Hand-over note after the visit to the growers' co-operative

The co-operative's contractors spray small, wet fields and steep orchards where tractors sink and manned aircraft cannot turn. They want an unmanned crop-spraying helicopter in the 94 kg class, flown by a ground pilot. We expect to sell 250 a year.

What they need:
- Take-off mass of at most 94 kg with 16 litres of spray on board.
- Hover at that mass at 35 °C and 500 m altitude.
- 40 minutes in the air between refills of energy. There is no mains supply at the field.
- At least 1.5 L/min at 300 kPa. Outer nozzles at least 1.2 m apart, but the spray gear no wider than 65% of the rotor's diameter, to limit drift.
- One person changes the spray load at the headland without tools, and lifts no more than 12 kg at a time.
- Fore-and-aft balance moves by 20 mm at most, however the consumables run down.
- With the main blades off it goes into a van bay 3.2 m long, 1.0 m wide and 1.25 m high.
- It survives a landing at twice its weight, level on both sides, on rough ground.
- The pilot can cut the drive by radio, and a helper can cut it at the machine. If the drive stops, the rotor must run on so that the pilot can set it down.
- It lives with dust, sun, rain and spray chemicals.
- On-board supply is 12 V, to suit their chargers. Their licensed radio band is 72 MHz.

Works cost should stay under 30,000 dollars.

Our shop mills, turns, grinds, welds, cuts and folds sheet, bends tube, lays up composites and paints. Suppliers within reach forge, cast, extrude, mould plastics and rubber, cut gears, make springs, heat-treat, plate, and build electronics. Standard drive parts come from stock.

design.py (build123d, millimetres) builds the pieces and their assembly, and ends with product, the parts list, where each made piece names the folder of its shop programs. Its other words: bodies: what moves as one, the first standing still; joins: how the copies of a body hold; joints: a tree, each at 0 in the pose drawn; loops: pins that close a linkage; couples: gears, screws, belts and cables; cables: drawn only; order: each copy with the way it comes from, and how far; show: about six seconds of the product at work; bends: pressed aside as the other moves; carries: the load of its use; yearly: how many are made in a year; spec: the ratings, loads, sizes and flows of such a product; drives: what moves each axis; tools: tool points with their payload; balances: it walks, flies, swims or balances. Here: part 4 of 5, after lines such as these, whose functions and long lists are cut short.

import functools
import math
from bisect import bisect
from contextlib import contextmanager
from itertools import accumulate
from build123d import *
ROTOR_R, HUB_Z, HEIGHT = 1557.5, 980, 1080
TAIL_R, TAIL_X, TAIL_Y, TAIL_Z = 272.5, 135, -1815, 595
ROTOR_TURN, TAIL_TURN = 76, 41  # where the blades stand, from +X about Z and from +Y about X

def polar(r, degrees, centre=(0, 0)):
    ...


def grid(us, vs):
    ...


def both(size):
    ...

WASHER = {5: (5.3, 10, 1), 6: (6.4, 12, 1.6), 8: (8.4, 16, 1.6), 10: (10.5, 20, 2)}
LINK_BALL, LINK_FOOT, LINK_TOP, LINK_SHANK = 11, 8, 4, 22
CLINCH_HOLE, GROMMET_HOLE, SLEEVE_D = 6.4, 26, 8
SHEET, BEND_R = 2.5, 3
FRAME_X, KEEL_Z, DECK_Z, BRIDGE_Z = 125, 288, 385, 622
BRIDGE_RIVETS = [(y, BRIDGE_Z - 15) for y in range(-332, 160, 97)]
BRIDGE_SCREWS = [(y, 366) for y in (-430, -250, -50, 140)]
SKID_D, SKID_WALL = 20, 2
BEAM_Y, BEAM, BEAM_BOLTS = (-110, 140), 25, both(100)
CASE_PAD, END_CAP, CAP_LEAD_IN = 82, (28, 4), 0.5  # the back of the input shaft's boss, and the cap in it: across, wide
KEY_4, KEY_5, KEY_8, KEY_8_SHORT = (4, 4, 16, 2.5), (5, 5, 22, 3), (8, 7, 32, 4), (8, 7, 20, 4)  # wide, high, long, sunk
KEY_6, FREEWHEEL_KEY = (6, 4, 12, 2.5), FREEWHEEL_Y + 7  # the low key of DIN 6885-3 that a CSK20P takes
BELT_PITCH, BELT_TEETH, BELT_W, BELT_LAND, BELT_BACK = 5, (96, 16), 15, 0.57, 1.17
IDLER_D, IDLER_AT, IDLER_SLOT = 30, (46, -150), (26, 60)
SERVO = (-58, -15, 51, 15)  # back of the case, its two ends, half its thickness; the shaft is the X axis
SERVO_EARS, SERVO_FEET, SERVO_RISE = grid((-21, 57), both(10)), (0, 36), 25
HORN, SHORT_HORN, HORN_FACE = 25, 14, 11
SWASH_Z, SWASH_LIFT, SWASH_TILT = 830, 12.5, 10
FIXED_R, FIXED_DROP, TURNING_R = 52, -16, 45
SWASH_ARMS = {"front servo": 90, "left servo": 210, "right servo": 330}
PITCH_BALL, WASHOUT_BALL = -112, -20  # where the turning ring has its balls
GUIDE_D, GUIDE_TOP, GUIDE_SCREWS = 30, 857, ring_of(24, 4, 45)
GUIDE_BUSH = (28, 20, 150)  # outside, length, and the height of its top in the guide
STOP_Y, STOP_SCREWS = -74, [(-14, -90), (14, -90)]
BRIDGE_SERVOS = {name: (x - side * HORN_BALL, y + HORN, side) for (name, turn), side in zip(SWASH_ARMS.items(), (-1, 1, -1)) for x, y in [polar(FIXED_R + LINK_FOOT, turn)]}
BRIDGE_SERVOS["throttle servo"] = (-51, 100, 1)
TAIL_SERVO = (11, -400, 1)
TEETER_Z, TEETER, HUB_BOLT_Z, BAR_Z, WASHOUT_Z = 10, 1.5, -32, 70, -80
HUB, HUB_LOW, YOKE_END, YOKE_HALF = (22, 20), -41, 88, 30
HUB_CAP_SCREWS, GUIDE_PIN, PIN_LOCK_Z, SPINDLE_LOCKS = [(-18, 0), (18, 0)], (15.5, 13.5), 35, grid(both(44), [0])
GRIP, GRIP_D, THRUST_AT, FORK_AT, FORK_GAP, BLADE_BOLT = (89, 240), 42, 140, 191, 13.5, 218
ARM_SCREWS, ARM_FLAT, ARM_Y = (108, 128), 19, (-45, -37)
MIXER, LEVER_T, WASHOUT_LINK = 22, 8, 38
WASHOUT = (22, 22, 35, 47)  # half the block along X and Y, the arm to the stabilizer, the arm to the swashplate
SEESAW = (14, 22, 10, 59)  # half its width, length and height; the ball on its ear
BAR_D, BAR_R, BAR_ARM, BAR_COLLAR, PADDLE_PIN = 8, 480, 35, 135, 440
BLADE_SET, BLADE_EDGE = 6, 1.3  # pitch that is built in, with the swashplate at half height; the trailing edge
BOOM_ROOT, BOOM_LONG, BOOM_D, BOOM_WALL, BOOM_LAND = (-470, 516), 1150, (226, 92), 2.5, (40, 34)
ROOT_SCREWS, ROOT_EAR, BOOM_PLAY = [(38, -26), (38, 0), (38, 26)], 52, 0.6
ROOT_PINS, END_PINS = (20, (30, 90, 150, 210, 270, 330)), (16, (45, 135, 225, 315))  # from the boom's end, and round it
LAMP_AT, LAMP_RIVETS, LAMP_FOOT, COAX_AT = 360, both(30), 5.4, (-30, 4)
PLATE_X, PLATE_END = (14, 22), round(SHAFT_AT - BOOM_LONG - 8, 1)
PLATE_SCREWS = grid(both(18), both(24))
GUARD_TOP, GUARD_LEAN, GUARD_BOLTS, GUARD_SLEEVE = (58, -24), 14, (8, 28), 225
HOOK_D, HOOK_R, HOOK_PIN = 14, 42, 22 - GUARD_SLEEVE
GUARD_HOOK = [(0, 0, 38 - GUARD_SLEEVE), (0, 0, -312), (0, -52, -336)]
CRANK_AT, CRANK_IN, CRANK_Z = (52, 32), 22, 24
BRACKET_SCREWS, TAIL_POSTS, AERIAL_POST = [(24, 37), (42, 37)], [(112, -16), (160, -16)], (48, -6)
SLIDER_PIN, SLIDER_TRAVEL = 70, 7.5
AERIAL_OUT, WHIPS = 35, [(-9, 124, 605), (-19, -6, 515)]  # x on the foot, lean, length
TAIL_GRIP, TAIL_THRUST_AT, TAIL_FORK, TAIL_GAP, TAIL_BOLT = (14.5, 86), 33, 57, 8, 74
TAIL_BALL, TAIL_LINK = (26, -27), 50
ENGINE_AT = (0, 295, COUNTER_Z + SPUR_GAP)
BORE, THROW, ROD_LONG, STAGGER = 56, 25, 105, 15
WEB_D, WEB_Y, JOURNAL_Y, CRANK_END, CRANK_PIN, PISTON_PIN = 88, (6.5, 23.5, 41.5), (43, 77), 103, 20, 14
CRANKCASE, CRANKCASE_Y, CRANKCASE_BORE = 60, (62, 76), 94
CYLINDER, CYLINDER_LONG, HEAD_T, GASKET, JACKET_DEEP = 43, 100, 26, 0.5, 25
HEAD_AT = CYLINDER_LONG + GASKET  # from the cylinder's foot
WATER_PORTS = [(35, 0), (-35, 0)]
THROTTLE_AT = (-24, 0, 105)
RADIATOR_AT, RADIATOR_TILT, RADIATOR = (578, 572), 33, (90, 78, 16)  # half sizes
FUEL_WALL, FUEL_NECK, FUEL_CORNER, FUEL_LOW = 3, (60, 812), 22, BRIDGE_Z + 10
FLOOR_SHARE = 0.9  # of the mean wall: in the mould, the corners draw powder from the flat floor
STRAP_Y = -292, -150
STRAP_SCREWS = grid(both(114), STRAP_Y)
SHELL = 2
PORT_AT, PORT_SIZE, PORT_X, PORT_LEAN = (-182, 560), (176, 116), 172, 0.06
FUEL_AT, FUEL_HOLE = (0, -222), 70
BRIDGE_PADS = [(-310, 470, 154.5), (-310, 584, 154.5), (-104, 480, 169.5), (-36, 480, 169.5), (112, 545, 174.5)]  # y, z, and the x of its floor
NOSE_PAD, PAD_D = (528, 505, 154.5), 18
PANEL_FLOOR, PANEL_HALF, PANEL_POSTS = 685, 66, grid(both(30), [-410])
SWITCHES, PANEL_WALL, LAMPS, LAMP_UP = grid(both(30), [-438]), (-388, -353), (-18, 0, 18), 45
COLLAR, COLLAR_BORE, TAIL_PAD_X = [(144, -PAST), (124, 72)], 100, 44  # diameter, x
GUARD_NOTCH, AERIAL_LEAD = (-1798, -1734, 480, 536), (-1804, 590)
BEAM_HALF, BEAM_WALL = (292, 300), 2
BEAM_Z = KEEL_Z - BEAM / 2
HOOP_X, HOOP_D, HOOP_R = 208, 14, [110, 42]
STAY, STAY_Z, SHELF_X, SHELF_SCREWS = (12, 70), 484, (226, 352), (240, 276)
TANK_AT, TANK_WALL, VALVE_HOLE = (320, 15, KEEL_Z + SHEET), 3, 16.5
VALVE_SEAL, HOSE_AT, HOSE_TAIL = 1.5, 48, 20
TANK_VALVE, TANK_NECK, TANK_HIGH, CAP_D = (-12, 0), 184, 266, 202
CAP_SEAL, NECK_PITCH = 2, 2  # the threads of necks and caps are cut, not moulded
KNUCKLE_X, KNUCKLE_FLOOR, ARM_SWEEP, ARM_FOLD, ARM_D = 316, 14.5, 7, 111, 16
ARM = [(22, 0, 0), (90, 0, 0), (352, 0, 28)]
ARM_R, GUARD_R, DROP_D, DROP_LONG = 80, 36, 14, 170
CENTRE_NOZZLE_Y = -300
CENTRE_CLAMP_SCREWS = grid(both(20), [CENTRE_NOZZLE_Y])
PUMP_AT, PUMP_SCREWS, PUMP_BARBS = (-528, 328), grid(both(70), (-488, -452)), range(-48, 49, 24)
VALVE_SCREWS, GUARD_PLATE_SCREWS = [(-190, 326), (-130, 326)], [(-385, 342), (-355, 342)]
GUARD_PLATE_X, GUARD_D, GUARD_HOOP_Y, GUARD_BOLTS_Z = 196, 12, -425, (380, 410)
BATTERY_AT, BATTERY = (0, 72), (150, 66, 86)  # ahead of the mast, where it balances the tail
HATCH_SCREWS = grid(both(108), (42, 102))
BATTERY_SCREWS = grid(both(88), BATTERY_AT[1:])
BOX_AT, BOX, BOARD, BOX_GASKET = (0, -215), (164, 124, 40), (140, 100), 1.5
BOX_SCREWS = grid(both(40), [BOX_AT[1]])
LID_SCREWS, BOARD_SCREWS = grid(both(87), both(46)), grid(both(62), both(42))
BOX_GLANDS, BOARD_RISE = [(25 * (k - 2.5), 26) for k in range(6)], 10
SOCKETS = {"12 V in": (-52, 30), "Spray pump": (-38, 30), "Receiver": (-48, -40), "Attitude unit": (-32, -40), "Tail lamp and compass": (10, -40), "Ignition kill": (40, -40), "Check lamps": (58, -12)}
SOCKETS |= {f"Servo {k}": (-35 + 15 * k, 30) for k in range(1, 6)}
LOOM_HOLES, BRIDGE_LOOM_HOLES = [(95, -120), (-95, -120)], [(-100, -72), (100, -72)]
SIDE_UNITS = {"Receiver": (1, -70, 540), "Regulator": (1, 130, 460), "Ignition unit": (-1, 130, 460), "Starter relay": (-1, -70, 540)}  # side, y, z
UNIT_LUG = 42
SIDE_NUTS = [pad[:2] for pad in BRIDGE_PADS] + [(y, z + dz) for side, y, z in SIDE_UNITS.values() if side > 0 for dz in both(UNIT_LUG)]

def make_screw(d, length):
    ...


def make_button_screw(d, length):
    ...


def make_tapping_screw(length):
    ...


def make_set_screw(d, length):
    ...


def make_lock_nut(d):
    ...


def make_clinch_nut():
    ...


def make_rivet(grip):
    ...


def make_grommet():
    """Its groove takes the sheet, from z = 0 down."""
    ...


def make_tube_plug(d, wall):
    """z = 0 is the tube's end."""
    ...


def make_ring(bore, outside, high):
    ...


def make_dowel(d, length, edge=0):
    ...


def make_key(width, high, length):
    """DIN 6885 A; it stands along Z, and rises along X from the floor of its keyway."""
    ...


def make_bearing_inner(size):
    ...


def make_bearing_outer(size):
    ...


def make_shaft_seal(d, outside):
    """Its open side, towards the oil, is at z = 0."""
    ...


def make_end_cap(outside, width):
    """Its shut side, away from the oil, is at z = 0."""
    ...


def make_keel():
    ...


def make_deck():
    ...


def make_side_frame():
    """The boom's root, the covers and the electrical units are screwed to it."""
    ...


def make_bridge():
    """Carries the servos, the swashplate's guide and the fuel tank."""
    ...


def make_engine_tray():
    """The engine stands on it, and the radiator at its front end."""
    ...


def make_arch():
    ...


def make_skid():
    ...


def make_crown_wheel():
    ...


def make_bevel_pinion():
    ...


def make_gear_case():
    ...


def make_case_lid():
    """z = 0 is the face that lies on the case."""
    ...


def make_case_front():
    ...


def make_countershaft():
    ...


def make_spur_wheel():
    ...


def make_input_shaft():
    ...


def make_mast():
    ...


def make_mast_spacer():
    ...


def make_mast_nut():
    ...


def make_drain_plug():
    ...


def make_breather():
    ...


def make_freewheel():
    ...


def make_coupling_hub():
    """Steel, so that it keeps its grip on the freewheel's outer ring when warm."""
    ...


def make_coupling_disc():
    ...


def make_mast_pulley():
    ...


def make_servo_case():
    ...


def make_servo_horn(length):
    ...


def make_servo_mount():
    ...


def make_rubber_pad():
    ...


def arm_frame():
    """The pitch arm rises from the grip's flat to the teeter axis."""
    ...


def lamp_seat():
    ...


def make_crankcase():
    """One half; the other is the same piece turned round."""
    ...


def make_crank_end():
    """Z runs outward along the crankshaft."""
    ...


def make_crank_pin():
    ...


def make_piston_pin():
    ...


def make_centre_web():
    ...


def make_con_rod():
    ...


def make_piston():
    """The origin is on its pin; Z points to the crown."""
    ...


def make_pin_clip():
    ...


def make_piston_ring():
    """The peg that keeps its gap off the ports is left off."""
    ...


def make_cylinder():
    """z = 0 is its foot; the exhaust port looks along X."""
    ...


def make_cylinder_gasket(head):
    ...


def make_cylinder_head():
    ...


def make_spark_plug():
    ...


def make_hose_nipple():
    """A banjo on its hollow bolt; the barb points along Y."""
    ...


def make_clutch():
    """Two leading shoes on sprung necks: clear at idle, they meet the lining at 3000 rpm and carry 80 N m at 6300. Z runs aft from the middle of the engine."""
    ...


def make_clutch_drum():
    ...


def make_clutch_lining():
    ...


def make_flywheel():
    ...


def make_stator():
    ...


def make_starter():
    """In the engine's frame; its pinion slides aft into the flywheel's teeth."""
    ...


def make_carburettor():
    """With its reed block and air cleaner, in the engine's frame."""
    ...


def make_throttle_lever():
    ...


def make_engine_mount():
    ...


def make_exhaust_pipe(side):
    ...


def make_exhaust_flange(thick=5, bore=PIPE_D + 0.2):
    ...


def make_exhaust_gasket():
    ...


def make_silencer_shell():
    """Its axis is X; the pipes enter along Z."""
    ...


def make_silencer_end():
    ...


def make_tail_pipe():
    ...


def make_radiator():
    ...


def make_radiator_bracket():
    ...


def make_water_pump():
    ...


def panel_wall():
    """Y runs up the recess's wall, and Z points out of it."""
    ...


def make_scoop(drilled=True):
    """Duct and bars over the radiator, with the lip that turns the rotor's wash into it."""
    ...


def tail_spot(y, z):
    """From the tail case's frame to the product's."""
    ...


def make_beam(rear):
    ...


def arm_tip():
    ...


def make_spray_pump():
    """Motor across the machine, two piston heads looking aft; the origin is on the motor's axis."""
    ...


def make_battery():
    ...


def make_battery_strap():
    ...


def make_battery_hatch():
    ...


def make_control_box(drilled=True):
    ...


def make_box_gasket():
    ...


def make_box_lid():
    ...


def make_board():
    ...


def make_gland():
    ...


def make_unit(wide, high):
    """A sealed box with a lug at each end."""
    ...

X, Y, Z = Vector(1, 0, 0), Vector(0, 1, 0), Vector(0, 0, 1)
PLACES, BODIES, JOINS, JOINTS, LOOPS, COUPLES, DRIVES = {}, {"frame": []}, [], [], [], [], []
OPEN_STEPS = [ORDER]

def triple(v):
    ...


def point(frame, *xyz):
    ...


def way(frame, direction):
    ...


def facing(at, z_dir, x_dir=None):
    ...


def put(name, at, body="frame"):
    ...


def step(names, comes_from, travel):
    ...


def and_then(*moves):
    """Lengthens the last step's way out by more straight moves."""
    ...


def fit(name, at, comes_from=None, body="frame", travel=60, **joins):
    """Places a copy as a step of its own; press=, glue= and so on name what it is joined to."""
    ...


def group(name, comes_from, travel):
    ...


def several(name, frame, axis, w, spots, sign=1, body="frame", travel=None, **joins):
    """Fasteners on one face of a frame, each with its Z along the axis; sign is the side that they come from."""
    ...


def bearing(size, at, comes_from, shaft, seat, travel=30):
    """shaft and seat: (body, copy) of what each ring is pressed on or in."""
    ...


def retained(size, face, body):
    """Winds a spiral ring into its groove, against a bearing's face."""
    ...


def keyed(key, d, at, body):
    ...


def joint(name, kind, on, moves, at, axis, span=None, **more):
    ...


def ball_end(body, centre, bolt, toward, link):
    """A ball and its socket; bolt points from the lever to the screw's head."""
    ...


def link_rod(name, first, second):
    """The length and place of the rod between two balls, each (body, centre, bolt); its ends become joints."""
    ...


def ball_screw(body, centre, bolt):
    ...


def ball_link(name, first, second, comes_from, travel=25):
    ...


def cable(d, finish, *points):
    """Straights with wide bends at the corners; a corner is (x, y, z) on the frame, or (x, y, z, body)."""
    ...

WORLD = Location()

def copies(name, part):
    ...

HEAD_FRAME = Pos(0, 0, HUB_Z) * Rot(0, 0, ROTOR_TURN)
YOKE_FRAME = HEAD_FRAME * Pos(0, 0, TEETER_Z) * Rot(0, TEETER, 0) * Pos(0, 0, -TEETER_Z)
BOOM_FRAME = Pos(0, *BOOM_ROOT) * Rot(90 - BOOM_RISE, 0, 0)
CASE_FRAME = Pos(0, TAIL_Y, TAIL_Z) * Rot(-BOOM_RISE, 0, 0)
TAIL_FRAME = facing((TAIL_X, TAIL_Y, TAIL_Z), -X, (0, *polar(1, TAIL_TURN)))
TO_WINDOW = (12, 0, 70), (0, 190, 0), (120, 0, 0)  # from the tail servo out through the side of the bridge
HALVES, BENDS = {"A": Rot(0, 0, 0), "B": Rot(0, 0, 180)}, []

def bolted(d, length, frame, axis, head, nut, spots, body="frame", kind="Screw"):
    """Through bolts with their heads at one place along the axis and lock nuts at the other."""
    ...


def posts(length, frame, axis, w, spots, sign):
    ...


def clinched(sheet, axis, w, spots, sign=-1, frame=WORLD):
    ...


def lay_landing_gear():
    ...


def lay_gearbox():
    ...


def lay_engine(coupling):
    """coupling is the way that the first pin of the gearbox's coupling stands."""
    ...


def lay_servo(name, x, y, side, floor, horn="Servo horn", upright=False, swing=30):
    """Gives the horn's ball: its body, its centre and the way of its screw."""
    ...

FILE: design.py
def lay_deck_units():
    floor = Pos(*BATTERY_AT, KEEL_Z)
    with group("battery", -Z, 95):
        clinched(hatch := fit("Battery hatch", WORLD), "z", KEEL_Z - SHEET, BATTERY_SCREWS)
        for side in (1, -1):
            fit("Rubber pad", floor * facing((0, side * BATTERY[1] / 2, 0), -side * Y, Z), Z, travel=12, glue=hatch)
        fit("Battery", floor, Z, travel=40)
        fit("Battery strap", floor, Z, travel=90)
        several("Button screw M5x8", WORLD, "z", KEEL_Z + 1.5, BATTERY_SCREWS)
    several("Button screw M5x8", WORLD, "z", KEEL_Z - SHEET, HATCH_SCREWS, -1)
    fit("Spray pump", Pos(0, *PUMP_AT), -Z, travel=20)
    several("Screw M5x12", WORLD, "z", DECK_Z, PUMP_SCREWS)
    at = Pos(*BOX_AT, DECK_Z)
    with group("control box", Z, 20):
        fit("Control box", at)
        several("Cable gland", at, "y", BOX[1] / 2 - 0.1, BOX_GLANDS)
    several("Sealing washer", WORLD, "z", DECK_Z + 3, BOX_SCREWS, travel=50)
    several("Button screw M5x10", WORLD, "z", DECK_Z + 4, BOX_SCREWS, travel=50)
    fit("Control board", at * Pos(0, 0, BOARD_RISE), Z, travel=40)
    several("Tapping screw 2.9x9.5", at, "z", BOARD_RISE + 1.6, BOARD_SCREWS, travel=40)
    fit("Box gasket", at * Pos(0, 0, BOX[2]), Z, travel=10)
    lid = at * Pos(0, 0, BOX[2] + 0.8 * BOX_GASKET)
    with group("box lid", Z, 10):
        clinched(fit("Box lid", lid), "z", 0, grid(both(UNIT_LUG), [0]), frame=lid)
    several("Tapping screw 2.9x9.5", lid, "z", SHEET, LID_SCREWS)
    fit("Attitude unit", lid * Pos(0, 0, SHEET), Z, travel=10)
    several("Button screw M5x8", lid, "z", SHEET + 3, grid(both(UNIT_LUG), [0]))
    return lay_servo("tail servo", *TAIL_SERVO, DECK_Z, "Short servo horn", True, 21)


def lay_bridge():
    balls = {}
    with group("bridge", Z, 650):
        bridge = fit("Bridge", WORLD)
        for side in (1, -1):
            clinched(fit("Side frame", Pos(side * (FRAME_X + SHEET / 2) - SHEET / 2, 0, 0), side * X, travel=10), "x", side * FRAME_X, SIDE_NUTS, -side)
            several("Rivet 4x5", WORLD, "x", side * (FRAME_X + SHEET), BRIDGE_RIVETS, side, travel=12)
        clinched(bridge, "z", BRIDGE_Z - SHEET, GUIDE_SCREWS + STOP_SCREWS + STRAP_SCREWS + PANEL_POSTS)
        several("Grommet", WORLD, "z", BRIDGE_Z, BRIDGE_LOOM_HOLES, press=bridge)
        with group("swash guide", Z, 10):
            guide = fit("Swash guide", Pos(0, 0, BRIDGE_Z))
            fit("Guide bush", Pos(0, 0, BRIDGE_Z + GUIDE_BUSH[2] - GUIDE_BUSH[1]), -Z, travel=GUIDE_BUSH[2] + 5, glue=guide)
        several("Screw M5x12", WORLD, "z", BRIDGE_Z + 5, GUIDE_SCREWS)
        for name, place in BRIDGE_SERVOS.items():
            throttle = name == "throttle servo"
            balls[name] = lay_servo(name, *place, BRIDGE_Z, upright=throttle, swing=37 if throttle else 30)
        idlers = grid(both(IDLER_AT[0]), IDLER_AT[1:])
        for name, place in zip(("left idler", "right idler"), idlers):
            step([put("Idler axle", Pos(*place, TAIL_Z)), put("Idler roller", Pos(*place, TAIL_Z), name)], -Z, 10)
            joint(name, "hinge", "frame", name, (*place, TAIL_Z), Z)
        several("Washer M6", WORLD, "z", BRIDGE_Z, idlers)
        several("Screw M6x16", WORLD, "z", BRIDGE_Z + WASHER[6][2], idlers)
        for name, (side, y, z) in SIDE_UNITS.items():
            face = facing((side * (FRAME_X + SHEET), y, z), side * X, Z)
            fit(name, face, side * X, travel=10)
            several("Button screw M5x8", face, "z", 3, grid(both(UNIT_LUG), [0]))
    for side in (1, -1):
        several("Button screw M5x10", WORLD, "x", side * (FRAME_X + SHEET), BRIDGE_SCREWS, side)
    ball_link("throttle rod", balls["throttle servo"], ("throttle", point(Pos(ENGINE_AT) * Pos(THROTTLE_AT), -LINK_FOOT, 0, HORN), -X), Z)
    return balls


def lay_swashplate(servo_balls):
    at = Pos(0, 0, SWASH_Z)
    with group("swashplate", Z, 200):
        ring = fit("Fixed ring", at, None, "fixed ring")
        step([put("Pivot ball", at, "pivot ball"), put("Pivot race", at, "fixed ring")], Z, 20)
        JOINS.append(["Pivot race-1", ring, "glue"])
        fit("Dowel 5x50", at * facing((0, -34, FIXED_DROP), -Y), -Y, "fixed ring", 20, press=ring)
        with group("turning ring", Z, 20):  # pressed on by the bearing's inner ring
            turning = fit("Turning ring", at * Rot(0, 0, ROTOR_TURN), None, "turning ring")
            bearing("6810", at * Pos(0, 0, -3.5), -Z, ("fixed ring", ring), ("turning ring", turning), 20)
            retained(65, at * facing((0, 0, -3.5), -Z), "turning ring")
        retained(50, at * Pos(0, 0, 3.5), "fixed ring")
    bush_at = Vector(0, STOP_Y - SHEET / 2, SWASH_Z + FIXED_DROP)
    with group("swash stop", -Y, 20):
        fit("Swash stop", Pos(0, 0, BRIDGE_Z))
        fit("Stop bush", facing(bush_at, Y), Z, "stop bush", 45)
    several("Screw M5x10", WORLD, "z", BRIDGE_Z + SHEET, STOP_SCREWS)
    joint("collective", "slide", "frame", "pivot ball", at.position, Z, [-SWASH_LIFT, SWASH_LIFT])
    joint("cyclic", "ball", "pivot ball", "fixed ring", at.position, Z, [-SWASH_TILT, SWASH_TILT])
    joint("swash bearing", "hinge", "fixed ring", "turning ring", at.position, Z)
    joint("stop bush", "slide", "fixed ring", "stop bush", bush_at, Y, [-4.5, 4.5])
    LOOPS.append({"between": ["frame", "stop bush"], "type": "slot", "at": triple(bush_at), "axis": triple(Y), "along": triple(Z)})
    for name, turn in SWASH_ARMS.items():
        out = Vector(*polar(1, turn))
        ball_link(name + " rod", servo_balls[name], ("fixed ring", point(at, *polar(FIXED_R + LINK_FOOT, turn), FIXED_DROP), out), out + servo_balls[name][2] * 0.9, 15)
        if name == "front servo":
            and_then(60 * Z)


def lay_head():
    head, yoke_at, halves = HEAD_FRAME, YOKE_FRAME, HALVES
    swash_ball = lambda frame, turn: ("turning ring", point(frame, *polar(TURNING_R + LINK_FOOT, turn), SWASH_Z - HUB_Z), way(frame, (*polar(1, turn), 0)))
    x, y, short, long = WASHOUT
    with group("washout", Z, 120):
        fit("Washout block", head * Pos(0, 0, WASHOUT_Z), None, "washout")
        for name, half in halves.items():
            frame = head * half
            out, lever = way(frame, -Y), frame * facing((0, -y - 0.1, WASHOUT_Z), -Y, -X)
            fit("Washout arm", lever, out, "washout arm " + name, 10)
            fit("Shoulder screw 6x8.2", lever * Pos(0, 0, -0.1), out, "washout", 20)
            _, centre, bolt = swash_ball(frame, WASHOUT_BALL)
            pin = point(frame, long, polar(TURNING_R + LINK_FOOT, WASHOUT_BALL)[1], WASHOUT_Z)
            link_at, body = facing(pin, out, centre - pin), "washout link " + name
            with group(body, -out, 10):
                fit("Washout link", link_at, None, body)
                ball, socket, along = ball_end("turning ring", centre, bolt, pin, body)
                fit("Rod M4x30", facing(centre + along * (LINK_SHANK + 20), along), -along, body, 15)
                for nut_at in (link_at * facing((WASHOUT_LINK, 0, 0), X), facing(centre + along * LINK_SHANK, along)):
                    fit("Thin nut M4", nut_at, -along, body, 22)
                step([ball, socket], -along, 15)
            fit("Shoulder screw 6x8.2", lever * facing((-long, 0, 0), -Z), -out, "washout arm " + name, 20)
            joint("washout arm " + name, "hinge", "washout", "washout arm " + name, lever.position, out, [-45, 45])
            joint(body, "hinge", "washout arm " + name, body, pin, out, [-45, 45])
            LOOPS.append({"between": [body, "turning ring"], "type": "ball", "at": triple(centre), "axis": triple(bolt)})
    for half in halves.values():
        ball_screw(*swash_ball(head * half, WASHOUT_BALL))
    joint("washout", "slide", "rotor", "washout", point(head, 0, 0, WASHOUT_Z), Z, [-15, 15])
    with group("hub", Z, 135):
        hub = fit("Hub", head, None, "rotor")
        fit("Dowel 4x80", head * facing((*GUIDE_PIN, HUB_LOW + 14), -Z), -Z, "rotor", 20, press=hub)
    bolted(8, 55, head, "x", HUB[0], -HUB[0], [(0, HUB_BOLT_Z)], "rotor")
    with group("yoke", Z, 115):
        yoke = fit("Yoke", yoke_at, None, "yoke")
        for half in halves.values():
            several("Teeter bush", yoke_at * half, "y", YOKE_HALF - 9.8, [(0, TEETER_Z)], 1, "yoke", press=yoke)
            BENDS.append([fit("Rubber pad", yoke_at * half * Pos(HUB[0], 0, 0), way(yoke_at, -Z), "yoke", 20, glue=yoke), hub])
    several("Dowel 10x60", head, "y", -YOKE_HALF, [(0, TEETER_Z)], 1, "rotor", press=hub)
    several("Set screw M6x20", head, "z", PIN_LOCK_Z, [(0, 0)], 1, "rotor", 70)
    joint("teeter", "hinge", "rotor", "yoke", point(head, 0, 0, TEETER_Z), way(head, Y), [-6 - TEETER, 6 - TEETER], holds_by=BENDS[0])
    bar_at = head * Pos(0, 0, BAR_Z)
    with group("seesaw", Z, 40):
        seesaw = fit("Seesaw", bar_at, None, "seesaw")
        for half in halves.values():
            bearing("688", bar_at * half * facing((0, SEESAW[1] - 5, 0), Y), way(head * half, Y), ("stabilizer", None), ("seesaw", seesaw), 10)
    for half in halves.values():
        several("Dowel 5x16", bar_at * half, "x", HUB[0] - 16, [(0, 0)], 1, "rotor", press=hub)
    bar = fit("Stabilizer bar", bar_at * facing((0, 0, 0), Y, X), way(head, Y), "stabilizer", BAR_R + 80)
    fit("Hub cap", head * Pos(0, 0, HEIGHT - HUB_Z - 8), Z, "rotor", 10)
    several("Screw M4x12", head, "z", HEIGHT - HUB_Z - 4.5, HUB_CAP_SCREWS, 1, "rotor")
    joint("seesaw", "hinge", "rotor", "seesaw", bar_at.position, way(head, X), [-15, 15], holds_by="load")
    joint("stabilizer pitch", "hinge", "seesaw", "stabilizer", bar_at.position, way(head, Y), [-25, 25])
    for name, half in halves.items():
        frame, arm, grip_body, mixer = head * half, yoke_at * half, "grip " + name, "mixer " + name
        out, along = way(frame, -Y), way(arm, X)
        for piece, place, screw in (("Bar arm", facing((0, -SEESAW[1], BAR_Z), -Y, -X), 4.5), ("Bar weight", facing((0, -BAR_COLLAR, BAR_Z), -Y, -X), 0)):
            fit(piece, frame * place, out, "stabilizer", BAR_R)
            several("Set screw M4x6", frame * place, "y", BAR_D / 2 + 6, [(0, screw)], 1, "stabilizer")
        paddle_at = bar_at * half * Rot(0, 0, -90)
        paddle = fit("Paddle", paddle_at, out, "stabilizer", 100, glue=bar)
        several("Dowel 3x12", paddle_at, "z", -6, [(PADDLE_PIN, 0)], 1, "stabilizer", 16, press=bar)
        axial = lambda x: arm * facing((x, 0, 0), X)
        with group(grip_body, along, 64):
            grip = fit("Grip", arm, None, grip_body)
            bearing("6902", axial(GRIP[0]), -along, ("yoke", None), (grip_body, grip), 12)
            fit("Thrust bearing 51102", axial(THRUST_AT), along, grip_body, 110)
            fit("Shim ring", axial(THRUST_AT + 9), along, "yoke", 100)
            bearing("6902", axial(THRUST_AT + 10), along, ("yoke", None), (grip_body, grip), 100)
            fit("Spindle", axial(THRUST_AT + 17), along, "yoke", 214)
            fit("Shim ring", axial(YOKE_END), -along, "yoke", 59)
        several("Set screw M5x10", arm, "z", -16, SPINDLE_LOCKS[1:], -1, "yoke")
        fit("Pitch arm", arm * arm_frame(), out, grip_body, 10)
        several("Screw M5x16", arm, "y", -ARM_FLAT - 8, grid(ARM_SCREWS, [0]), -1, grip_body)
        lever = frame * facing((0, ARM_Y[0] - 0.1, TEETER_Z), -Y, X)
        fit("Mixing lever", lever, out, mixer, 10)
        fit("Shoulder screw 6x8.2", lever * Pos(0, 0, -0.1), out, grip_body, 20)
        joint("pitch " + name, "hinge", "yoke", grip_body, point(arm, THRUST_AT, 0, 0), along, [-15, 15])
        joint(mixer, "hinge", grip_body, mixer, lever.position, out, [-45, 45])
        on_lever = lambda x: (mixer, point(lever, x, 0, LEVER_T + LINK_FOOT), out)
        ball_link("bar link " + name, ("washout arm " + name, point(frame, -short, -y - 0.1 - LEVER_T - LINK_FOOT, WASHOUT_Z), out),
                  ("stabilizer", point(frame, -BAR_ARM, -SEESAW[1] - 0.5 - LEVER_T - LINK_FOOT, BAR_Z), out), way(frame, (-1, -1, 0)))
        ball_link("pitch link " + name, swash_ball(frame, PITCH_BALL), on_lever(-MIXER), out)
        ball_link("seesaw link " + name, on_lever(MIXER), ("seesaw", point(frame, SEESAW[0] + LINK_FOOT, -SEESAW[3], BAR_Z), way(frame, X)), way(frame, (1, -1, 0)))

def lay_tail(servo_ball):
    """Gives the length of the pitch rod."""
    boom, case, rotor = BOOM_FRAME, CASE_FRAME, TAIL_FRAME
    aft, up, shaft_at = way(boom, Z), way(case, Z), facing(case.position, X, way(rotor, X))
    radial = lambda name, r, z, turns: [several(name, boom * Rot(0, 0, turn), "x", r, [(0, z)]) for turn in turns]
    with group("boom", aft, 60):
        fit("Boom", boom)
        fit("Boom root", boom, -aft, travel=40)
        radial("Washer M6", BOOM_D[0] / 2, *ROOT_PINS)
        radial("Button screw M6x12", BOOM_D[0] / 2 + WASHER[6][2], *ROOT_PINS)
        fit("Tail lamp", boom * lamp_seat(), -up, travel=10)
        several("Rivet 4x8", boom * lamp_seat(), "z", LAMP_FOOT, grid([0], LAMP_RIVETS), travel=80)
    for side in (1, -1):
        several("Button screw M6x16", boom, "x", side * (FRAME_X + SHEET), [(high, -ahead) for ahead, high in ROOT_SCREWS], side)
    guard = case * Pos(0, *GUARD_TOP) * Rot(-GUARD_LEAN, 0, 0)
    with group("tail case", aft, 40):
        shaft = fit("Tail shaft", shaft_at, None, "tail rotor")
        bearing("6901", shaft_at * Pos(0, 0, PLATE_X[0]), -X, ("tail rotor", shaft), ("frame", "Tail plate right-1"), 45)
        keyed(KEY_4, 12, shaft_at, "tail rotor")
        fit("Tail pulley", shaft_at, -X, "tail rotor", 40)
        bearing("6901", shaft_at * Pos(0, 0, -PLATE_X[0] - 6), -X, ("tail rotor", shaft), ("frame", "Tail plate left-1"), 10)
        fit("Shaft washer", shaft_at * Pos(0, 0, -PLATE_X[0] - 7.2), -X, "tail rotor", 5)
        several("Button screw M5x12", shaft_at, "z", -PLATE_X[0] - 7.2, [(0, 0)], -1, "tail rotor")
        fit("Tail plate right", case, X, travel=140)
        fit("Crank bracket", case, X, travel=10)
        several("Screw M4x20", case, "x", PLATE_X[0], BRACKET_SCREWS, -1)
        with group("tail guard", -X, 40):
            sleeve_copy = fit("Guard sleeve", guard)
            hook = fit("Guard hook", guard, way(guard, -Z), travel=45, press=sleeve_copy)
            several("Dowel 3x20", guard, "x", -10, [(0, HOOK_PIN)], press=hook)
            tip = guard * facing(GUARD_HOOK[2], Vector(GUARD_HOOK[2]) - Vector(GUARD_HOOK[1]))
            fit("Hoop plug", tip, way(tip, Z), travel=12, press=hook)
        fit("Tail plate left", case, -X, travel=15)
        for side in (1, -1):
            several("Button screw M5x20", guard, "x", side * PLATE_X[1], [(0, -down) for down in GUARD_BOLTS], side)
        end = fit("Boom end", boom * Pos(0, 0, BOOM_LONG), -aft, travel=10)
        fit("Cable sleeve", boom * Pos(*COAX_AT, BOOM_LONG), -aft, travel=40, press=end)
        several("Screw M4x20", boom, "z", BOOM_LONG, PLATE_SCREWS, -1)
    radial("Washer M5", BOOM_D[1] / 2, BOOM_LONG - END_PINS[0], END_PINS[1])
    radial("Button screw M5x10", BOOM_D[1] / 2 + WASHER[5][2], BOOM_LONG - END_PINS[0], END_PINS[1])
    # The endless belt is looped over the mast before the bridge goes on, and round its pulley before the left plate; one step here
    OPEN_STEPS[-1].append({"put": [put("Tail belt", Pos(0, 0, TAIL_Z))], "in_place": "threaded"})
    ring_at, crank_at = case * facing((CRANK_AT[0], 0, 0), X, Y), case * Pos(*CRANK_AT, CRANK_Z)
    crank_ball = "bellcrank", point(crank_at, -CRANK_IN, 0, -LINK_FOOT), -up
    length, rod_at = link_rod("pitch rod", servo_ball, crank_ball)
    with group("pitch rod", way(rod_at, Z), length + 50):
        fit("Pitch rod", rod_at, None, "pitch rod")
        several("Thin nut M4", rod_at, "z", -10, [(0, 0)], 1, "pitch rod")
        several("Thin nut M4", rod_at, "z", 10 - length, [(0, 0)], -1, "pitch rod")
    ball, socket, along = ball_end(*servo_ball, crank_ball[1], "pitch rod")
    step([ball, socket], -along, 15)
    and_then(*TO_WINDOW)
    ball_screw(*servo_ball)
    and_then(*TO_WINDOW)
    ball, socket, along = ball_end(*crank_ball, servo_ball[1], "pitch rod")
    step([ball, socket], -along, 15)
    and_then(40 * X)
    with group("slider", X, 110):
        slider = fit("Slider", shaft_at, None, "slider")
        ring = fit("Slider ring", ring_at, -X, "slider ring", 15)
        bearing("6803", ring_at * Pos(0, 0, -2.5), -X, ("slider", slider), ("slider ring", ring), 15)
        for size, body in ((26, "slider ring"), (17, "slider")):
            retained(size, ring_at * facing((0, 0, -2.5), -Z), body)
        fit("Pitch fork", rotor * Pos(0, 0, TAIL_LINK), X, "slider", 12, press=slider)
        crank = fit("Bellcrank", crank_at, up, "bellcrank", 15)
        step([put(name, case * Pos(CRANK_AT[0], 0, CRANK_Z + LINK_TOP), body) for name, body in (("Link ball", "slider ring"), ("Link race", "bellcrank"))], up, 15)
        JOINS.append(["Link race-1", crank, "glue"])
        several("Screw M4x18", case, "z", CRANK_Z + 2 * LINK_TOP, [(CRANK_AT[0], 0)], 1, "slider ring")
    several("Dowel 3x20", shaft_at, "y", -10, [(0, SLIDER_PIN)], 1, "tail rotor", press=shaft)
    fit("Shoulder screw 6x8.2", crank_at * facing((0, 0, LEVER_T + 0.1), -Z), -up, travel=20)
    ball_screw(*crank_ball)
    fit("Tail hub", rotor, X, "tail rotor", 30)
    several("Dowel 4x24", rotor, "y", -12, [(0, 0)], 1, "tail rotor", press="Tail hub-1")
    joint("tail rotor", "hinge", "frame", "tail rotor", case.position, X)
    joint("tail pitch", "slide", "tail rotor", "slider", ring_at.position, X, [-SLIDER_TRAVEL, SLIDER_TRAVEL])
    joint("slider bearing", "hinge", "slider", "slider ring", ring_at.position, X)
    joint("bellcrank", "hinge", "frame", "bellcrank", crank_at.position, up, [-14, 14])
    LOOPS.append({"between": ["slider ring", "bellcrank"], "type": "ball", "at": triple(point(case, CRANK_AT[0], 0, CRANK_Z + LINK_TOP)), "axis": triple(up)})
    COUPLES.append({"follows": "tail rotor", "drive": "main rotor", "between": ["Tail pulley-1", "Mast pulley-1"], "belt": "Tail belt-1", "ratio": -BELT_TEETH[0] / BELT_TEETH[1]})
    return length


def lay_blades():
    for name, half in HALVES.items():
        frame, body = TAIL_FRAME * half, "tail grip " + name
        along, out, axial = way(frame, X), way(frame, -Y), lambda x: frame * facing((x, 0, 0), X)
        with group(body, along, 35):
            grip = fit("Tail grip", frame, None, body)
            bearing("688", axial(TAIL_GRIP[0]), -along, ("tail rotor", None), (body, grip), 10)
            fit("Thrust bearing F8", axial(TAIL_THRUST_AT), along, "tail rotor", 60)
            bearing("688", axial(TAIL_THRUST_AT + 5), along, ("tail rotor", None), (body, grip), 55)
        fit("Spindle washer", axial(TAIL_THRUST_AT + 10), along, "tail rotor", 50)
        several("Screw M5x12", frame, "x", TAIL_THRUST_AT + 11.5, [(0, 0)], 1, "tail rotor", 60)
        joint("tail blade " + name, "hinge", "tail rotor", body, point(frame, TAIL_THRUST_AT, 0, 0), along, [-17, 17])
        ball_link("tail link " + name, ("slider", point(frame, *TAIL_BALL, TAIL_LINK), out), (body, point(frame, *TAIL_BALL, 0), out), out, 15)
        with group("tail blade " + name, along, 30):
            spar = fit("Tail spar", frame, None, body)
            fit("Tail blade", frame * Rot(-BLADE_SET, 0, 0), along, body, 10, overmould=spar)
        bolted(5, 30, frame, "z", -10.5, 10.5, [(TAIL_BOLT, 0)], body)
        arm = YOKE_FRAME * half
        with group("main blade " + name, way(arm, X), 60):
            spar = fit("Blade spar", arm, None, "grip " + name)
            fit("Main blade", arm * Rot(-BLADE_SET, 0, 0), way(arm, X), "grip " + name, 10, overmould=spar)
        bolted(10, 55, arm, "z", GRIP_D / 2, -GRIP_D / 2, [(BLADE_BOLT, 0)], "grip " + name)


def lay_valve(name, at, wall, deep):
    fit("Valve seal", at * Pos(0, 0, -VALVE_SEAL), -Z, travel=5)
    fit(name, at, -Z, travel=15)
    fit("Valve nut", at * Pos(0, 0, wall), Z, travel=deep)


def lay_covers():
    case = CASE_FRAME
    for x, y in grid(both(74), (-296, -160)):
        fit("Rubber pad", facing((x - 8, y, BRIDGE_Z), -X, Z), Z, travel=10, glue="Bridge-1")
    with group("fuel tank", Z, 70):
        fit("Fuel tank", WORLD)
        lay_valve("Fuel valve", Pos(*FUEL_AT, FUEL_LOW), FLOOR_SHARE * FUEL_WALL, FUEL_NECK[1] - FUEL_LOW)
    for y in STRAP_Y:
        fit("Tank strap", Pos(0, y, 0), Z, travel=150)
    several("Button screw M5x8", WORLD, "z", BRIDGE_Z + 1.5, STRAP_SCREWS)
    posts(PANEL_FLOOR - 3 - BRIDGE_Z, WORLD, "z", BRIDGE_Z, PANEL_POSTS, 1)
    with group("panel", Z, 30):
        panel = fit("Panel", WORLD)
        for name, place in zip(("Main switch", "Start button"), SWITCHES):
            fit(name, Pos(*place, PANEL_FLOOR), -Z, travel=30)
        several("Switch nut", WORLD, "z", PANEL_FLOOR, SWITCHES, travel=26)
        step(lamps := [put("Check lamp", panel_wall() * Pos(x, LAMP_UP, -4)) for x in LAMPS], way(panel_wall(), -Z), 12)
        JOINS.extend([lamp, panel, "glue"] for lamp in lamps)
    several("Button screw M5x10", WORLD, "z", PANEL_FLOOR, PANEL_POSTS)
    for side, hand in ((1, "right"), (-1, "left")):
        for (y, z, x), wall in [(pad, FRAME_X + SHEET) for pad in BRIDGE_PADS] + [(NOSE_PAD, RADIATOR[0] + SHEET)]:
            posts(x - SHELL - wall, WORLD, "x", side * wall, [(y, z)], side)
        with group(hand + " rear cover", side * X, 200):
            cover = fit("Rear cover " + hand, WORLD)
            fit("Side port", facing((side * PORT_X, *PORT_AT), side * X, Y), side * X, travel=45, glue=cover)
        fit("Front cowl " + hand, WORLD, side * X, travel=280)
        for y, z, x in BRIDGE_PADS + [NOSE_PAD]:
            several("Button screw M5x10", WORLD, "x", side * x, [(y, z)], side)
        posts(TAIL_PAD_X - SHELL - PLATE_X[1], case, "x", side * PLATE_X[1], TAIL_POSTS, side)
        fit("Tail cover " + hand, WORLD, side * X, travel=170)
        several("Button screw M5x10", case, "x", side * TAIL_PAD_X, TAIL_POSTS, side)
    fit("Fuel cap seal", Pos(*FUEL_AT, FUEL_NECK[1]), Z, travel=10)
    fit("Fuel cap", Pos(*FUEL_AT, FUEL_NECK[1] + 0.8 * CAP_SEAL), Z, travel=25)
    posts(AERIAL_OUT, case, "x", -PLATE_X[1], [AERIAL_POST], -1)
    fit("Aerial", Pos(-PLATE_X[1] - AERIAL_OUT, *tail_spot(*AERIAL_POST)), -X, travel=10)
    several("Screw M5x35", case, "x", -PLATE_X[1] - AERIAL_OUT - 28, [AERIAL_POST], -1)


def lay_nozzle(top, body, holder):
    tube = fit("Drop tube", top, -Z, body, 30, glue=holder)
    end = top * Pos(0, 0, 24 - DROP_LONG)
    nozzle = fit("Nozzle body", end, -Z, body, 20, glue=tube)
    fit("Nozzle tip", end * Pos(0, 0, -30), -Z, body, 10, press=nozzle)  # a bayonet cap
    several("Hose tail", top, "x", -DROP_D / 2, [(0, -HOSE_AT)], -1, body, 8, glue=tube)


def lay_sprayer():
    clamp_at = Pos(0, CENTRE_NOZZLE_Y, KEEL_Z)
    clamp = fit("Centre clamp", clamp_at, -Z, travel=10)
    several("Screw M5x10", WORLD, "z", KEEL_Z - 4, CENTRE_CLAMP_SCREWS, -1)
    lay_nozzle(clamp_at * Pos(0, 0, -2) * Rot(0, 0, 90), "frame", clamp)
    for side, hand in ((1, "right"), (-1, "left")):
        valve = facing((side * FRAME_X, sum(y for y, _ in VALVE_SCREWS) / 2, VALVE_SCREWS[0][1]), side * X, side * Y)
        fit("Line valve", valve, side * X, travel=20)
        several("Screw M5x10", WORLD, "x", side * (FRAME_X + 5), VALVE_SCREWS, side)
        fit("Guard plate " + hand, WORLD, side * X, travel=10)
        several("Button screw M5x8", WORLD, "x", side * (FRAME_X + SHEET), GUARD_PLATE_SCREWS, side)
        with group(hand + " hoop", Z, 28):
            hoop = fit("Hoop", Pos(side * HOOP_X, 0, 0))
            several("Tank stay", WORLD, "x", side * (HOOP_X + HOOP_D / 2), grid(BEAM_Y, [STAY_Z]), side)
            several("Screw M5x25", WORLD, "x", side * (HOOP_X - HOOP_D / 2), grid(BEAM_Y, [STAY_Z]), -side)
        several("Hoop plug", WORLD, "z", KEEL_Z - BEAM, grid([side * HOOP_X], BEAM_Y), -1, press=hoop)
        for y, out in zip(BEAM_Y, (-1, 1)):
            bolted(4, 35, WORLD, "y", y + out * BEAM / 2, y - out * BEAM / 2, [(side * HOOP_X, BEAM_Z)])
        knuckle = facing((side * KNUCKLE_X, BEAM_Y[0], BEAM_Z), Z, side * X)
        fork = fit("Knuckle fork", knuckle, side * X, travel=70)
        half = Pos(0, TANK_AT[1], KEEL_Z) * Rot(0, 0, 90 - 90 * side)
        fit("Shelf", half, Z, travel=10)
        several("Beam sleeve", WORLD, "z", KEEL_Z - BEAM_WALL, grid([side * x for x in SHELF_SCREWS], BEAM_Y[1:]), -1, travel=25)
        bolted(5, 35, WORLD, "z", KEEL_Z + SHEET, KEEL_Z - BEAM, grid([side * x for x in SHELF_SCREWS], BEAM_Y), kind="Button screw")
        arm_at, body = knuckle * Rot(0, 0, side * ARM_SWEEP), hand + " boom"
        with group(body, side * X, 30):
            eye = fit("Knuckle eye", arm_at * Rot(90 - 90 * side, 0, 0), None, body)
            arm = fit("Spray arm", arm_at, way(arm_at, X), body, 40, glue=eye)
            elbow = fit("Arm elbow", arm_at * Pos(ARM[2]), way(arm_at * arm_tip()[0], X), body, 35, glue=arm)
            lay_nozzle(arm_at * Pos(ARM[2]) * Pos(0, 0, -10), body, elbow)
        bolted(6, 35, knuckle, "z", BEAM / 2, -BEAM / 2, [(0, 0)])
        joint(body, "hinge", "frame", body, knuckle.position, -side * Z, [0, ARM_FOLD], holds_by=[fork, eye])
        tank_at = half * Pos(TANK_AT[0], 0, SHEET)
        with group(hand + " tank", Z, 65):
            fit("Spray tank", tank_at)
            lay_valve("Tank valve", tank_at * Pos(*TANK_VALVE), TANK_WALL, TANK_HIGH)
            fit("Tank cap seal", tank_at * Pos(0, 0, TANK_HIGH), Z, travel=10)
            fit("Tank cap", tank_at * Pos(0, 0, TANK_HIGH + 0.8 * CAP_SEAL), Z, travel=25)
        several("Hand nut", tank_at, "z", -SHEET, [TANK_VALVE], -1, travel=60)
    fit("Pump guard", WORLD, -Z, travel=110)
    for side in (1, -1):
        bolted(4, 20, WORLD, "x", side * (GUARD_PLATE_X + SHEET), side * (GUARD_PLATE_X - GUARD_D), grid([GUARD_HOOP_Y], GUARD_BOLTS_Z))


lay_landing_gear()
lay_engine(lay_gearbox())
TAIL_SERVO_BALL = lay_deck_units()
lay_swashplate(lay_bridge())
lay_head()
PITCH_ROD = lay_tail(TAIL_SERVO_BALL)
lay_covers()
lay_sprayer()
lay_blades()


def flight(turns, front, left, right, tail, throttle, seconds=1.2):
    move = {"main rotor": -360 * turns, "front servo": front, "left servo": left, "right servo": right, "tail servo": tail, "throttle servo": throttle, "teeter": 0, "seesaw": 0}
    return {"move": move, "seconds": seconds, "steady": True}


# ---------------------------------------------------------------- cables and hoses
BLACK, RED, AMBER = "black rubber", "#b01c1c rubber", "#e8922c plastic"
CORES = (0, 0), (0, 2), (-1.7, -1), (1.7, -1)  # alone in a gland, or one of three


def lead(socket, gland, core, d, *points):
    """From its plug on the control board, out through a gland."""
    (u, v), (du, dz) = SOCKETS[socket], CORES[core]
    x, z, wall = BOX_GLANDS[gland][0] + du, DECK_Z + BOX_GLANDS[gland][1] + dz, BOX_AT[1] + BOX[1] / 2
    plug = (u + 2, BOX_AT[1] + v, DECK_Z + BOARD_RISE + 1.6)
    across = [(u + 2, BOX_AT[1] + v + 12, z + 3.2 * (gland - 2) - 2), (x, wall - 26, z)] if v < 0 else [(x, wall - 22, z)]
    return cable(d, BLACK, plug, *across, (x, wall + 6, z), (x, wall + 24 + 3.5 * d, z), *points)


def spray_hoses(side):
    body, flip = ("right" if side > 0 else "left") + " boom", lambda *points: [(side * x, *rest) for x, *rest in points]
    barb_y, barb_z, valve_x, valve_y, tank_x = PUMP_AT[0] + 76, PUMP_AT[1] - 18, FRAME_X + 36, sum(y for y, _ in VALVE_SCREWS) / 2, TANK_AT[0] + TANK_VALVE[0]
    boom = lambda r, z: (*polar(r, ARM_SWEEP, (KNUCKLE_X, BEAM_Y[0])), z, body)
    inlet = BEAM_Z + ARM[2][2] - 10 - HOSE_AT
    return [cable(9, BLACK, *flip((tank_x, TANK_AT[1], TANK_AT[2] - 58), (tank_x, TANK_AT[1], 185), (190, -40, 190), (110, -200, 215), (PUMP_BARBS[-1], -400, barb_z - 60), (PUMP_BARBS[-1], -415, barb_z), (PUMP_BARBS[-1], barb_y, barb_z))),
            cable(9, BLACK, *flip((PUMP_BARBS[-2], barb_y, barb_z), (PUMP_BARBS[-2], -400, barb_z), (PUMP_BARBS[-2] + 12, -340, 250), (110, -230, 240), (valve_x, valve_y - 11, 238), (valve_x, valve_y - 11, KEEL_Z))),
            cable(9, AMBER, *flip((valve_x, valve_y + 11, KEEL_Z), (valve_x, valve_y + 11, 250), (240, -122, 248), (KNUCKLE_X - 10, BEAM_Y[0], 236), boom(110, 238), boom(230, inlet - 6), boom(285, inlet), boom(ARM[2][0] - DROP_D / 2 - HOSE_TAIL + 1, inlet)))]


def wiring():
    radiator, lamp = Pos(0, *RADIATOR_AT) * Rot(-RADIATOR_TILT, 0, 0), BOOM_FRAME * lamp_seat()
    banjo = lambda side, end, z: (side * (CRANKCASE + GASKET + HEAD_AT + HEAD_T + 3.4 + z / 5), ENGINE_AT[1] - side * STAGGER + WATER_PORTS[end][0], ENGINE_AT[2] + z)
    plug = lambda side, back: (side * 232, ENGINE_AT[1] - side * STAGGER - back, ENGINE_AT[2])
    check = lambda x, deep, down=0: point(panel_wall(), x, LAMP_UP - down, -deep)
    grommet = lambda x, y, side, floor, out=0: (x + side * (SERVO[0] - 4 - out), y + SERVO[2] - 12, floor + SERVO_RISE)
    servo = lambda name: [grommet(*BRIDGE_SERVOS[name], BRIDGE_Z, out) for out in (20, 0)]
    power = [cable(7, RED, (-59, 94, 370.5), (-106, 94, 370.5), (-106, 20, 345), (-90, -70, 335), (-90, -120, 335), (-90, -120, 470), (-96, -60, 500), (-96, 45, 532), (-146, 45, 532), (-143, -50, 532)),
             cable(7, BLACK, (59, 94, 370.5), (106, 94, 370.5), (106, 20, 345), (90, -70, 335), (90, -120, 335), (90, -120, 450), (95, 150, 450), (30, 200, 460), (30, 239, 466)),
             cable(7, RED, (-143, -50, 552), (-143, 20, 552), (-100, 70, 566), (-80, 150, 605), (-56, 230, 616), (-56, 400, 610), (-70, 470, 590), (-28, 470, 590)),
             cable(4, BLACK, (43, 357, 520), (50, 354, 520), (84, 354, 490), (105, 350, 455), (148, 220, 456), (148, 158, 456)),
             cable(5, RED, (141, 102, 450), (141, 60, 450), (100, 50, 470), (84, 10, 541), (30, -34, 541), (-30, -34, 541), (-90, 6, 542), (-136, 6, 542), (-136, -50, 542)),
             cable(4, BLACK, (-134, 158, 435), (-134, 185, 435), (-110, 240, 435), (-90, 435, 450), (-50, 435, 459), (-22, 435, 459)),
             cable(6, BLACK, (-143, -50, 566), (-146, 25, 570), (-106, 25, 574), (-110, -40, 584), (-113, -120, 584), (-100, -340, 584), (-78, -400, 610), (-70, -438, 661), (-33, -438, 661)),
             cable(4, BLACK, (-27, -438, 661), (0, -438, 655), (27, -438, 661)),
             cable(4, BLACK, (-152, -50, 514), (-152, 0, 510), (-152, 60, 476), (-152, 102, 476))]
    ignition = [cable(3, BLACK, (-43, 357, 520), (-50, 354, 520), (-58, 356, 510), (-90, 358, 480), (-105, 350, 455), (-136, 220, 462), (-136, 158, 462)),
                cable(6, BLACK, (-152, 158, 480), (-152, 190, 484), (-200, 235, 500), plug(-1, 45), plug(-1, 10.5)),
                cable(6, BLACK, (-146, 158, 445), (-146, 196, 445), (0, 200, 440), (120, 205, 446), (160, 200, 488), (205, 218, 508), plug(1, 36), plug(1, 10.5))]
    control = [lead("12 V in", 0, 0, 5, (-78, -100, 470), (-104, -30, 490), (-104, 20, 514), (-138, 20, 514), (-137, -50, 514)),
               lead("Spray pump", 1, 0, 5, (-70, -90, 442), (-104, -92, 440), (-102, -120, 410), (-102, -120, 365), (-104, -330, 365), (-70, -400, 365), (-70, -442, 365)),
               lead("Servo 1", 2, 2, 3, (-30, -105, 500), (-103, -74, 560), (-103, -74, 650), (-150, -20, 650), *servo("left servo")),
               lead("Servo 2", 2, 3, 3, (-24, -100, 500), (-97, -70, 560), (-97, -70, 660), (-160, -10, 662), (-160, 90, 655), *servo("throttle servo")),
               lead("Ignition kill", 2, 1, 3, (-20, -116, 486), (-70, -140, 486), (-114, -120, 470), (-108, 20, 456), (-140, 60, 450), (-140, 102, 450)),
               lead("Servo 3", 3, 2, 3, (24, -100, 500), (97, -70, 560), (97, -70, 660), (160, -10, 662), (160, 80, 655), *servo("front servo")),
               lead("Servo 4", 3, 3, 3, (30, -105, 500), (103, -74, 560), (103, -74, 650), (150, -20, 650), *servo("right servo")),
               lead("Tail lamp and compass", 3, 1, 3, (12, -120, 492), (-20, -300, 492), (-20, -460, 470), point(lamp, 0, -60, -30), point(lamp, 0, 0, -30), point(lamp, 0, 0, 0)),
               lead("Servo 5", 4, 2, 3, (36, -118, 444), (-60, -135, 446), (-70, -300, 446), *[grommet(*TAIL_SERVO, DECK_Z, out) for out in (24, 0)]),
               lead("Check lamps", 4, 3, 3, (50, -118, 480), (70, -150, 490), (104, -220, 540), (95, -372, 570), (88, -372, 660), check(0, 22, 30), check(0, 22), check(0, 8)),
               lead("Receiver", 5, 1, 3, (76, -100, 470), (105, 0, 520), (138, 20, 526), (138, -46, 526)),
               lead("Attitude unit", 5, 2, 3, (60, -120, 456), (20, -150, 456), (20, -185, 456))]
    control += [cable(1.5, BLACK, check(0, 8), check(x / 2, 12), check(x, 8)) for x in LAMPS if x]
    control.append(cable(3, BLACK, (140, -46, 550), (140, 20, 550), (108, 10, 548), (108, -100, 544), (80, -330, 520), point(BOOM_FRAME, -50, 0, 0), point(BOOM_FRAME, *COAX_AT, BOOM_LONG - 80),
                         point(BOOM_FRAME, *COAX_AT, BOOM_LONG + 100), (-28, -1740, 604), (-28, -1780, 604), (-28, *AERIAL_LEAD), (-74, *AERIAL_LEAD), (-74, -1781, 588)))
    coolant = [cable(11, BLACK, (44, 482, 472), (92, 482, 472), (85, 430, 560), (110, 330, 590), banjo(1, 0, 70), banjo(1, 0, 18)),
               cable(11, BLACK, banjo(1, 1, 18), banjo(1, 1, 70), (100, 226, 590), (-100, 226, 590), banjo(-1, 1, 70), banjo(-1, 1, 18)),
               cable(11, BLACK, banjo(-1, 0, 18), banjo(-1, 0, 70), (-110, 350, 590), point(radiator, -80, -RADIATOR[1] - 70, 0), point(radiator, -80, -RADIATOR[1] - 16, 0)),
               cable(11, BLACK, point(radiator, 80, RADIATOR[1] - 12, -32), point(radiator, 80, RADIATOR[1] - 12, -75), (0, 545, 459), (0, 501, 459))]
    fuel = cable(8, BLACK, (*FUEL_AT, FUEL_LOW - 58), (*FUEL_AT, 525), (84, -150, 520), (92, 60, 560), (80, 190, 608), (70, 295, 625), (20, 295, 625))
    centre = cable(9, AMBER, (0, PUMP_AT[0] + 76, PUMP_AT[1] - 18), (0, -420, PUMP_AT[1] - 18), (0, -376, KEEL_Z - 2 - HOSE_AT), (0, CENTRE_NOZZLE_Y - DROP_D / 2 - HOSE_TAIL + 1, KEEL_Z - 2 - HOSE_AT))
    return [*power, *ignition, *control, *coolant, fuel, centre, *spray_hoses(1), *spray_hoses(-1)]


if __name__ == "__main__":
    assembly = Compound(children=[
        *copies("Keel", make_keel()),  # Keel
        *copies("Clinch nut M5", make_clinch_nut()),  # Clinch nut M5
        *copies("Arch", make_arch()),  # Arch
        *copies("Screw M8x30", make_screw(8, 30)),  # Screw M8x30
        *copies("Lock nut M8", make_lock_nut(8)),  # Lock nut M8
        *copies("Washer M6", make_ring(*WASHER[6])),  # Washer M6
        *copies("Skid", make_skid()),  # Skid
        *copies("Skid plug", make_tube_plug(SKID_D, SKID_WALL)),  # Skid plug
        *copies("Skid sleeve", make_ring(6.2, SLEEVE_D, SKID_D)),  # Skid sleeve
        *copies("Button screw M6x35", make_button_screw(6, 35)),  # Button screw M6x35
        *copies("Rear beam", make_beam(True)),  # Rear beam
        *copies("Front beam", make_beam(False)),  # Front beam
        *copies("Screw M6x16", make_screw(6, 16)),  # Screw M6x16
        *copies("Lock nut M6", make_lock_nut(6)),  # Lock nut M6
        *copies("Deck", make_deck()),  # Deck
        *copies("Grommet", make_grommet()),  # Grommet
        *copies("Rivet 4x5", make_rivet(5)),  # Rivet 4x5
        *copies("Gear case", make_gear_case()),  # Gear case
        *copies("Bearing 6005 inner", make_bearing_inner("6005")),  # Bearing 6005 inner
        *copies("Bearing 6005 outer", make_bearing_outer("6005")),  # Bearing 6005 outer
        *copies("Countershaft", make_countershaft()),  # Countershaft
        *copies("Key 8x7x20", make_key(8, 7, 20)),  # Key 8x7x20
        *copies("Spur wheel", make_spur_wheel()),  # Spur wheel
        *copies("Bearing 6004 inner", make_bearing_inner("6004")),  # Bearing 6004 inner
        *copies("Bearing 6004 outer", make_bearing_outer("6004")),  # Bearing 6004 outer
        *copies("Bearing 6205 inner", make_bearing_inner("6205")),  # Bearing 6205 inner
        *copies("Bearing 6205 outer", make_bearing_outer("6205")),  # Bearing 6205 outer
        *copies("Key 5x5x22", make_key(5, 5, 22)),  # Key 5x5x22
        *copies("Bevel pinion", make_bevel_pinion()),  # Bevel pinion
        *copies("Pinion washer", make_ring(6.4, 22, 2.5)),  # Pinion washer
        *copies("Input shaft", make_input_shaft()),  # Input shaft
        *copies("Bearing 6202 inner", make_bearing_inner("6202")),  # Bearing 6202 inner
        *copies("Bearing 6202 outer", make_bearing_outer("6202")),  # Bearing 6202 outer
        *copies("Dowel 5x16", make_dowel(5, 16)),  # Dowel 5x16
        *copies("Case front", make_case_front()),  # Case front
        *copies("Screw M5x16", make_screw(5, 16)),  # Screw M5x16
        *copies("Seal 20x35", make_shaft_seal(20, 35)),  # Seal 20x35
        *copies("Coupling hub", make_coupling_hub()),  # Coupling hub
        *copies("Key 6x4x12", make_key(*KEY_6[:3])),  # Key 6x4x12
        *copies("Freewheel", make_freewheel()),  # Freewheel
        *copies("Dowel 8x20", make_dowel(8, 20)),  # Dowel 8x20
        *copies("Coupling disc", make_coupling_disc()),  # Coupling disc
        *copies("Mast", make_mast()),  # Mast
        *copies("Case lid", make_case_lid()),  # Case lid
        *copies("End cap", make_end_cap(*END_CAP)),  # End cap
        *copies("Seal 30x47", make_shaft_seal(30, 47)),  # Seal 30x47
        *copies("Breather", make_breather()),  # Breather
        *copies("Key 8x7x32", make_key(8, 7, 32)),  # Key 8x7x32
        *copies("Crown wheel", make_crown_wheel()),  # Crown wheel
        *copies("Mast spacer", make_mast_spacer()),  # Mast spacer
        *copies("Screw M6x20", make_screw(6, 20)),  # Screw M6x20
        *copies("Mast nut", make_mast_nut()),  # Mast nut
        *copies("Drain plug", make_drain_plug()),  # Drain plug
        *copies("Mast pulley", make_mast_pulley()),  # Mast pulley
        *copies("Set screw M6x10", make_set_screw(6, 10)),  # Set screw M6x10
        *copies("Screw M8x20", make_screw(8, 20)),  # Screw M8x20
        *copies("Centre web", make_centre_web()),  # Centre web
        *copies("Crank pin", make_crank_pin()),  # Crank pin
        *copies("Con rod", make_con_rod()),  # Con rod
        *copies("Big end bearing", make_ring(CRANK_PIN + 0.03, CRANK_PIN + 6, 16)),  # Big end bearing
        *copies("Small end bearing", make_ring(PISTON_PIN + 0.03, PISTON_PIN + 6, 16)),  # Small end bearing
        *copies("Crank end", make_crank_end()),  # Crank end
        *copies("Crankcase", make_crankcase()),  # Crankcase
        *copies("Dowel 5x14", make_dowel(5, 14)),  # Dowel 5x14
        *copies("Screw M6x70", make_screw(6, 70)),  # Screw M6x70
        *copies("Seal 25x40", make_shaft_seal(25, 40)),  # Seal 25x40
        *copies("Foot gasket", make_cylinder_gasket(False)),  # Foot gasket
        *copies("Piston", make_piston()),  # Piston
        *copies("Piston pin", make_piston_pin()),  # Piston pin
        *copies("Pin clip", make_pin_clip()),  # Pin clip
        *copies("Piston ring", make_piston_ring()),  # Piston ring
        *copies("Cylinder", make_cylinder()),  # Cylinder
        *copies("Head gasket", make_cylinder_gasket(True)),  # Head gasket
        *copies("Cylinder head", make_cylinder_head()),  # Cylinder head
        *copies("Screw M8x130", make_screw(8, 130)),  # Screw M8x130
        *copies("Spark plug", make_spark_plug()),  # Spark plug

        *copies("Hose nipple", make_hose_nipple()),  # Hose nipple
        *copies("Clutch", make_clutch()),  # Clutch
        *copies("Clutch drum", make_clutch_drum()),  # Clutch drum
        *copies("Clutch lining", make_clutch_lining()),  # Clutch lining
        *copies("Bearing 6805 inner", make_bearing_inner("6805")),  # Bearing 6805 inner
        *copies("Bearing 6805 outer", make_bearing_outer("6805")),  # Bearing 6805 outer
        *copies("Generator stator", make_stator()),  # Generator stator
        *copies("Screw M4x16", make_screw(4, 16)),  # Screw M4x16
        *copies("Flywheel", make_flywheel()),  # Flywheel
        *copies("Magnet ring", make_ring(93, 101 - 0.05, 14)),  # Magnet ring
        *copies("End washer", make_ring(6.6, 28, 3)),  # End washer
        *copies("Starter", make_starter()),  # Starter
        *copies("Screw M5x25", make_screw(5, 25)),  # Screw M5x25
        *copies("Carburettor", make_carburettor()),  # Carburettor
        *copies("Throttle lever", make_throttle_lever()),  # Throttle lever
        *copies("Engine mount", make_engine_mount()),  # Engine mount
        *copies("Engine tray", make_engine_tray()),  # Engine tray
        *copies("Screw M8x12", make_screw(8, 12)),  # Screw M8x12
        *copies("Screw M5x10", make_screw(5, 10)),  # Screw M5x10
        *copies("Exhaust gasket", make_exhaust_gasket()),  # Exhaust gasket
        *copies("Silencer shell", make_silencer_shell()),  # Silencer shell
        *copies("Tail pipe", make_tail_pipe()),  # Tail pipe
        *copies("Silencer end", make_silencer_end()),  # Silencer end
        *copies("Exhaust pipe right", make_exhaust_pipe(1)),  # Exhaust pipe right
        *copies("Exhaust flange", make_exhaust_flange()),  # Exhaust flange
        *copies("Exhaust pipe left", make_exhaust_pipe(-1)),  # Exhaust pipe left
        *copies("Water pump", make_water_pump()),  # Water pump
        *copies("Radiator bracket", make_radiator_bracket()),  # Radiator bracket
        *copies("Radiator", make_radiator()),  # Radiator
        *copies("Screw M5x12", make_screw(5, 12)),  # Screw M5x12
        *copies("Scoop", make_scoop()),  # Scoop
        *copies("Screw M4x12", make_screw(4, 12)),  # Screw M4x12
        *copies("Battery hatch", make_battery_hatch()),  # Battery hatch
        *copies("Rubber pad", make_rubber_pad()),  # Rubber pad
        *copies("Battery", make_battery()),  # Battery
        *copies("Battery strap", make_battery_strap()),  # Battery strap
        *copies("Button screw M5x8", make_button_screw(5, 8)),  # Button screw M5x8
        *copies("Spray pump", make_spray_pump()),  # Spray pump
        *copies("Control box", make_control_box()),  # Control box
        *copies("Cable gland", make_gland()),  # Cable gland
        *copies("Sealing washer", make_ring(5, 10, 1)),  # Sealing washer
        *copies("Button screw M5x10", make_button_screw(5, 10)),  # Button screw M5x10
        *copies("Control board", make_board()),  # Control board
        *copies("Tapping screw 2.9x9.5", make_tapping_screw(9.5)),  # Tapping screw 2.9x9.5
        *copies("Box gasket", make_box_gasket()),  # Box gasket
        *copies("Box lid", make_box_lid()),  # Box lid
        *copies("Attitude unit", make_unit(60, 44)),  # Attitude unit
        *copies("Servo mount", make_servo_mount()),  # Servo mount
        *copies("Servo case", make_servo_case()),  # Servo case
        *copies("Short servo horn", make_servo_horn(SHORT_HORN)),  # Short servo horn
        *copies("Bridge", make_bridge()),  # Bridge
        *copies("Side frame", make_side_frame()),  # Side frame
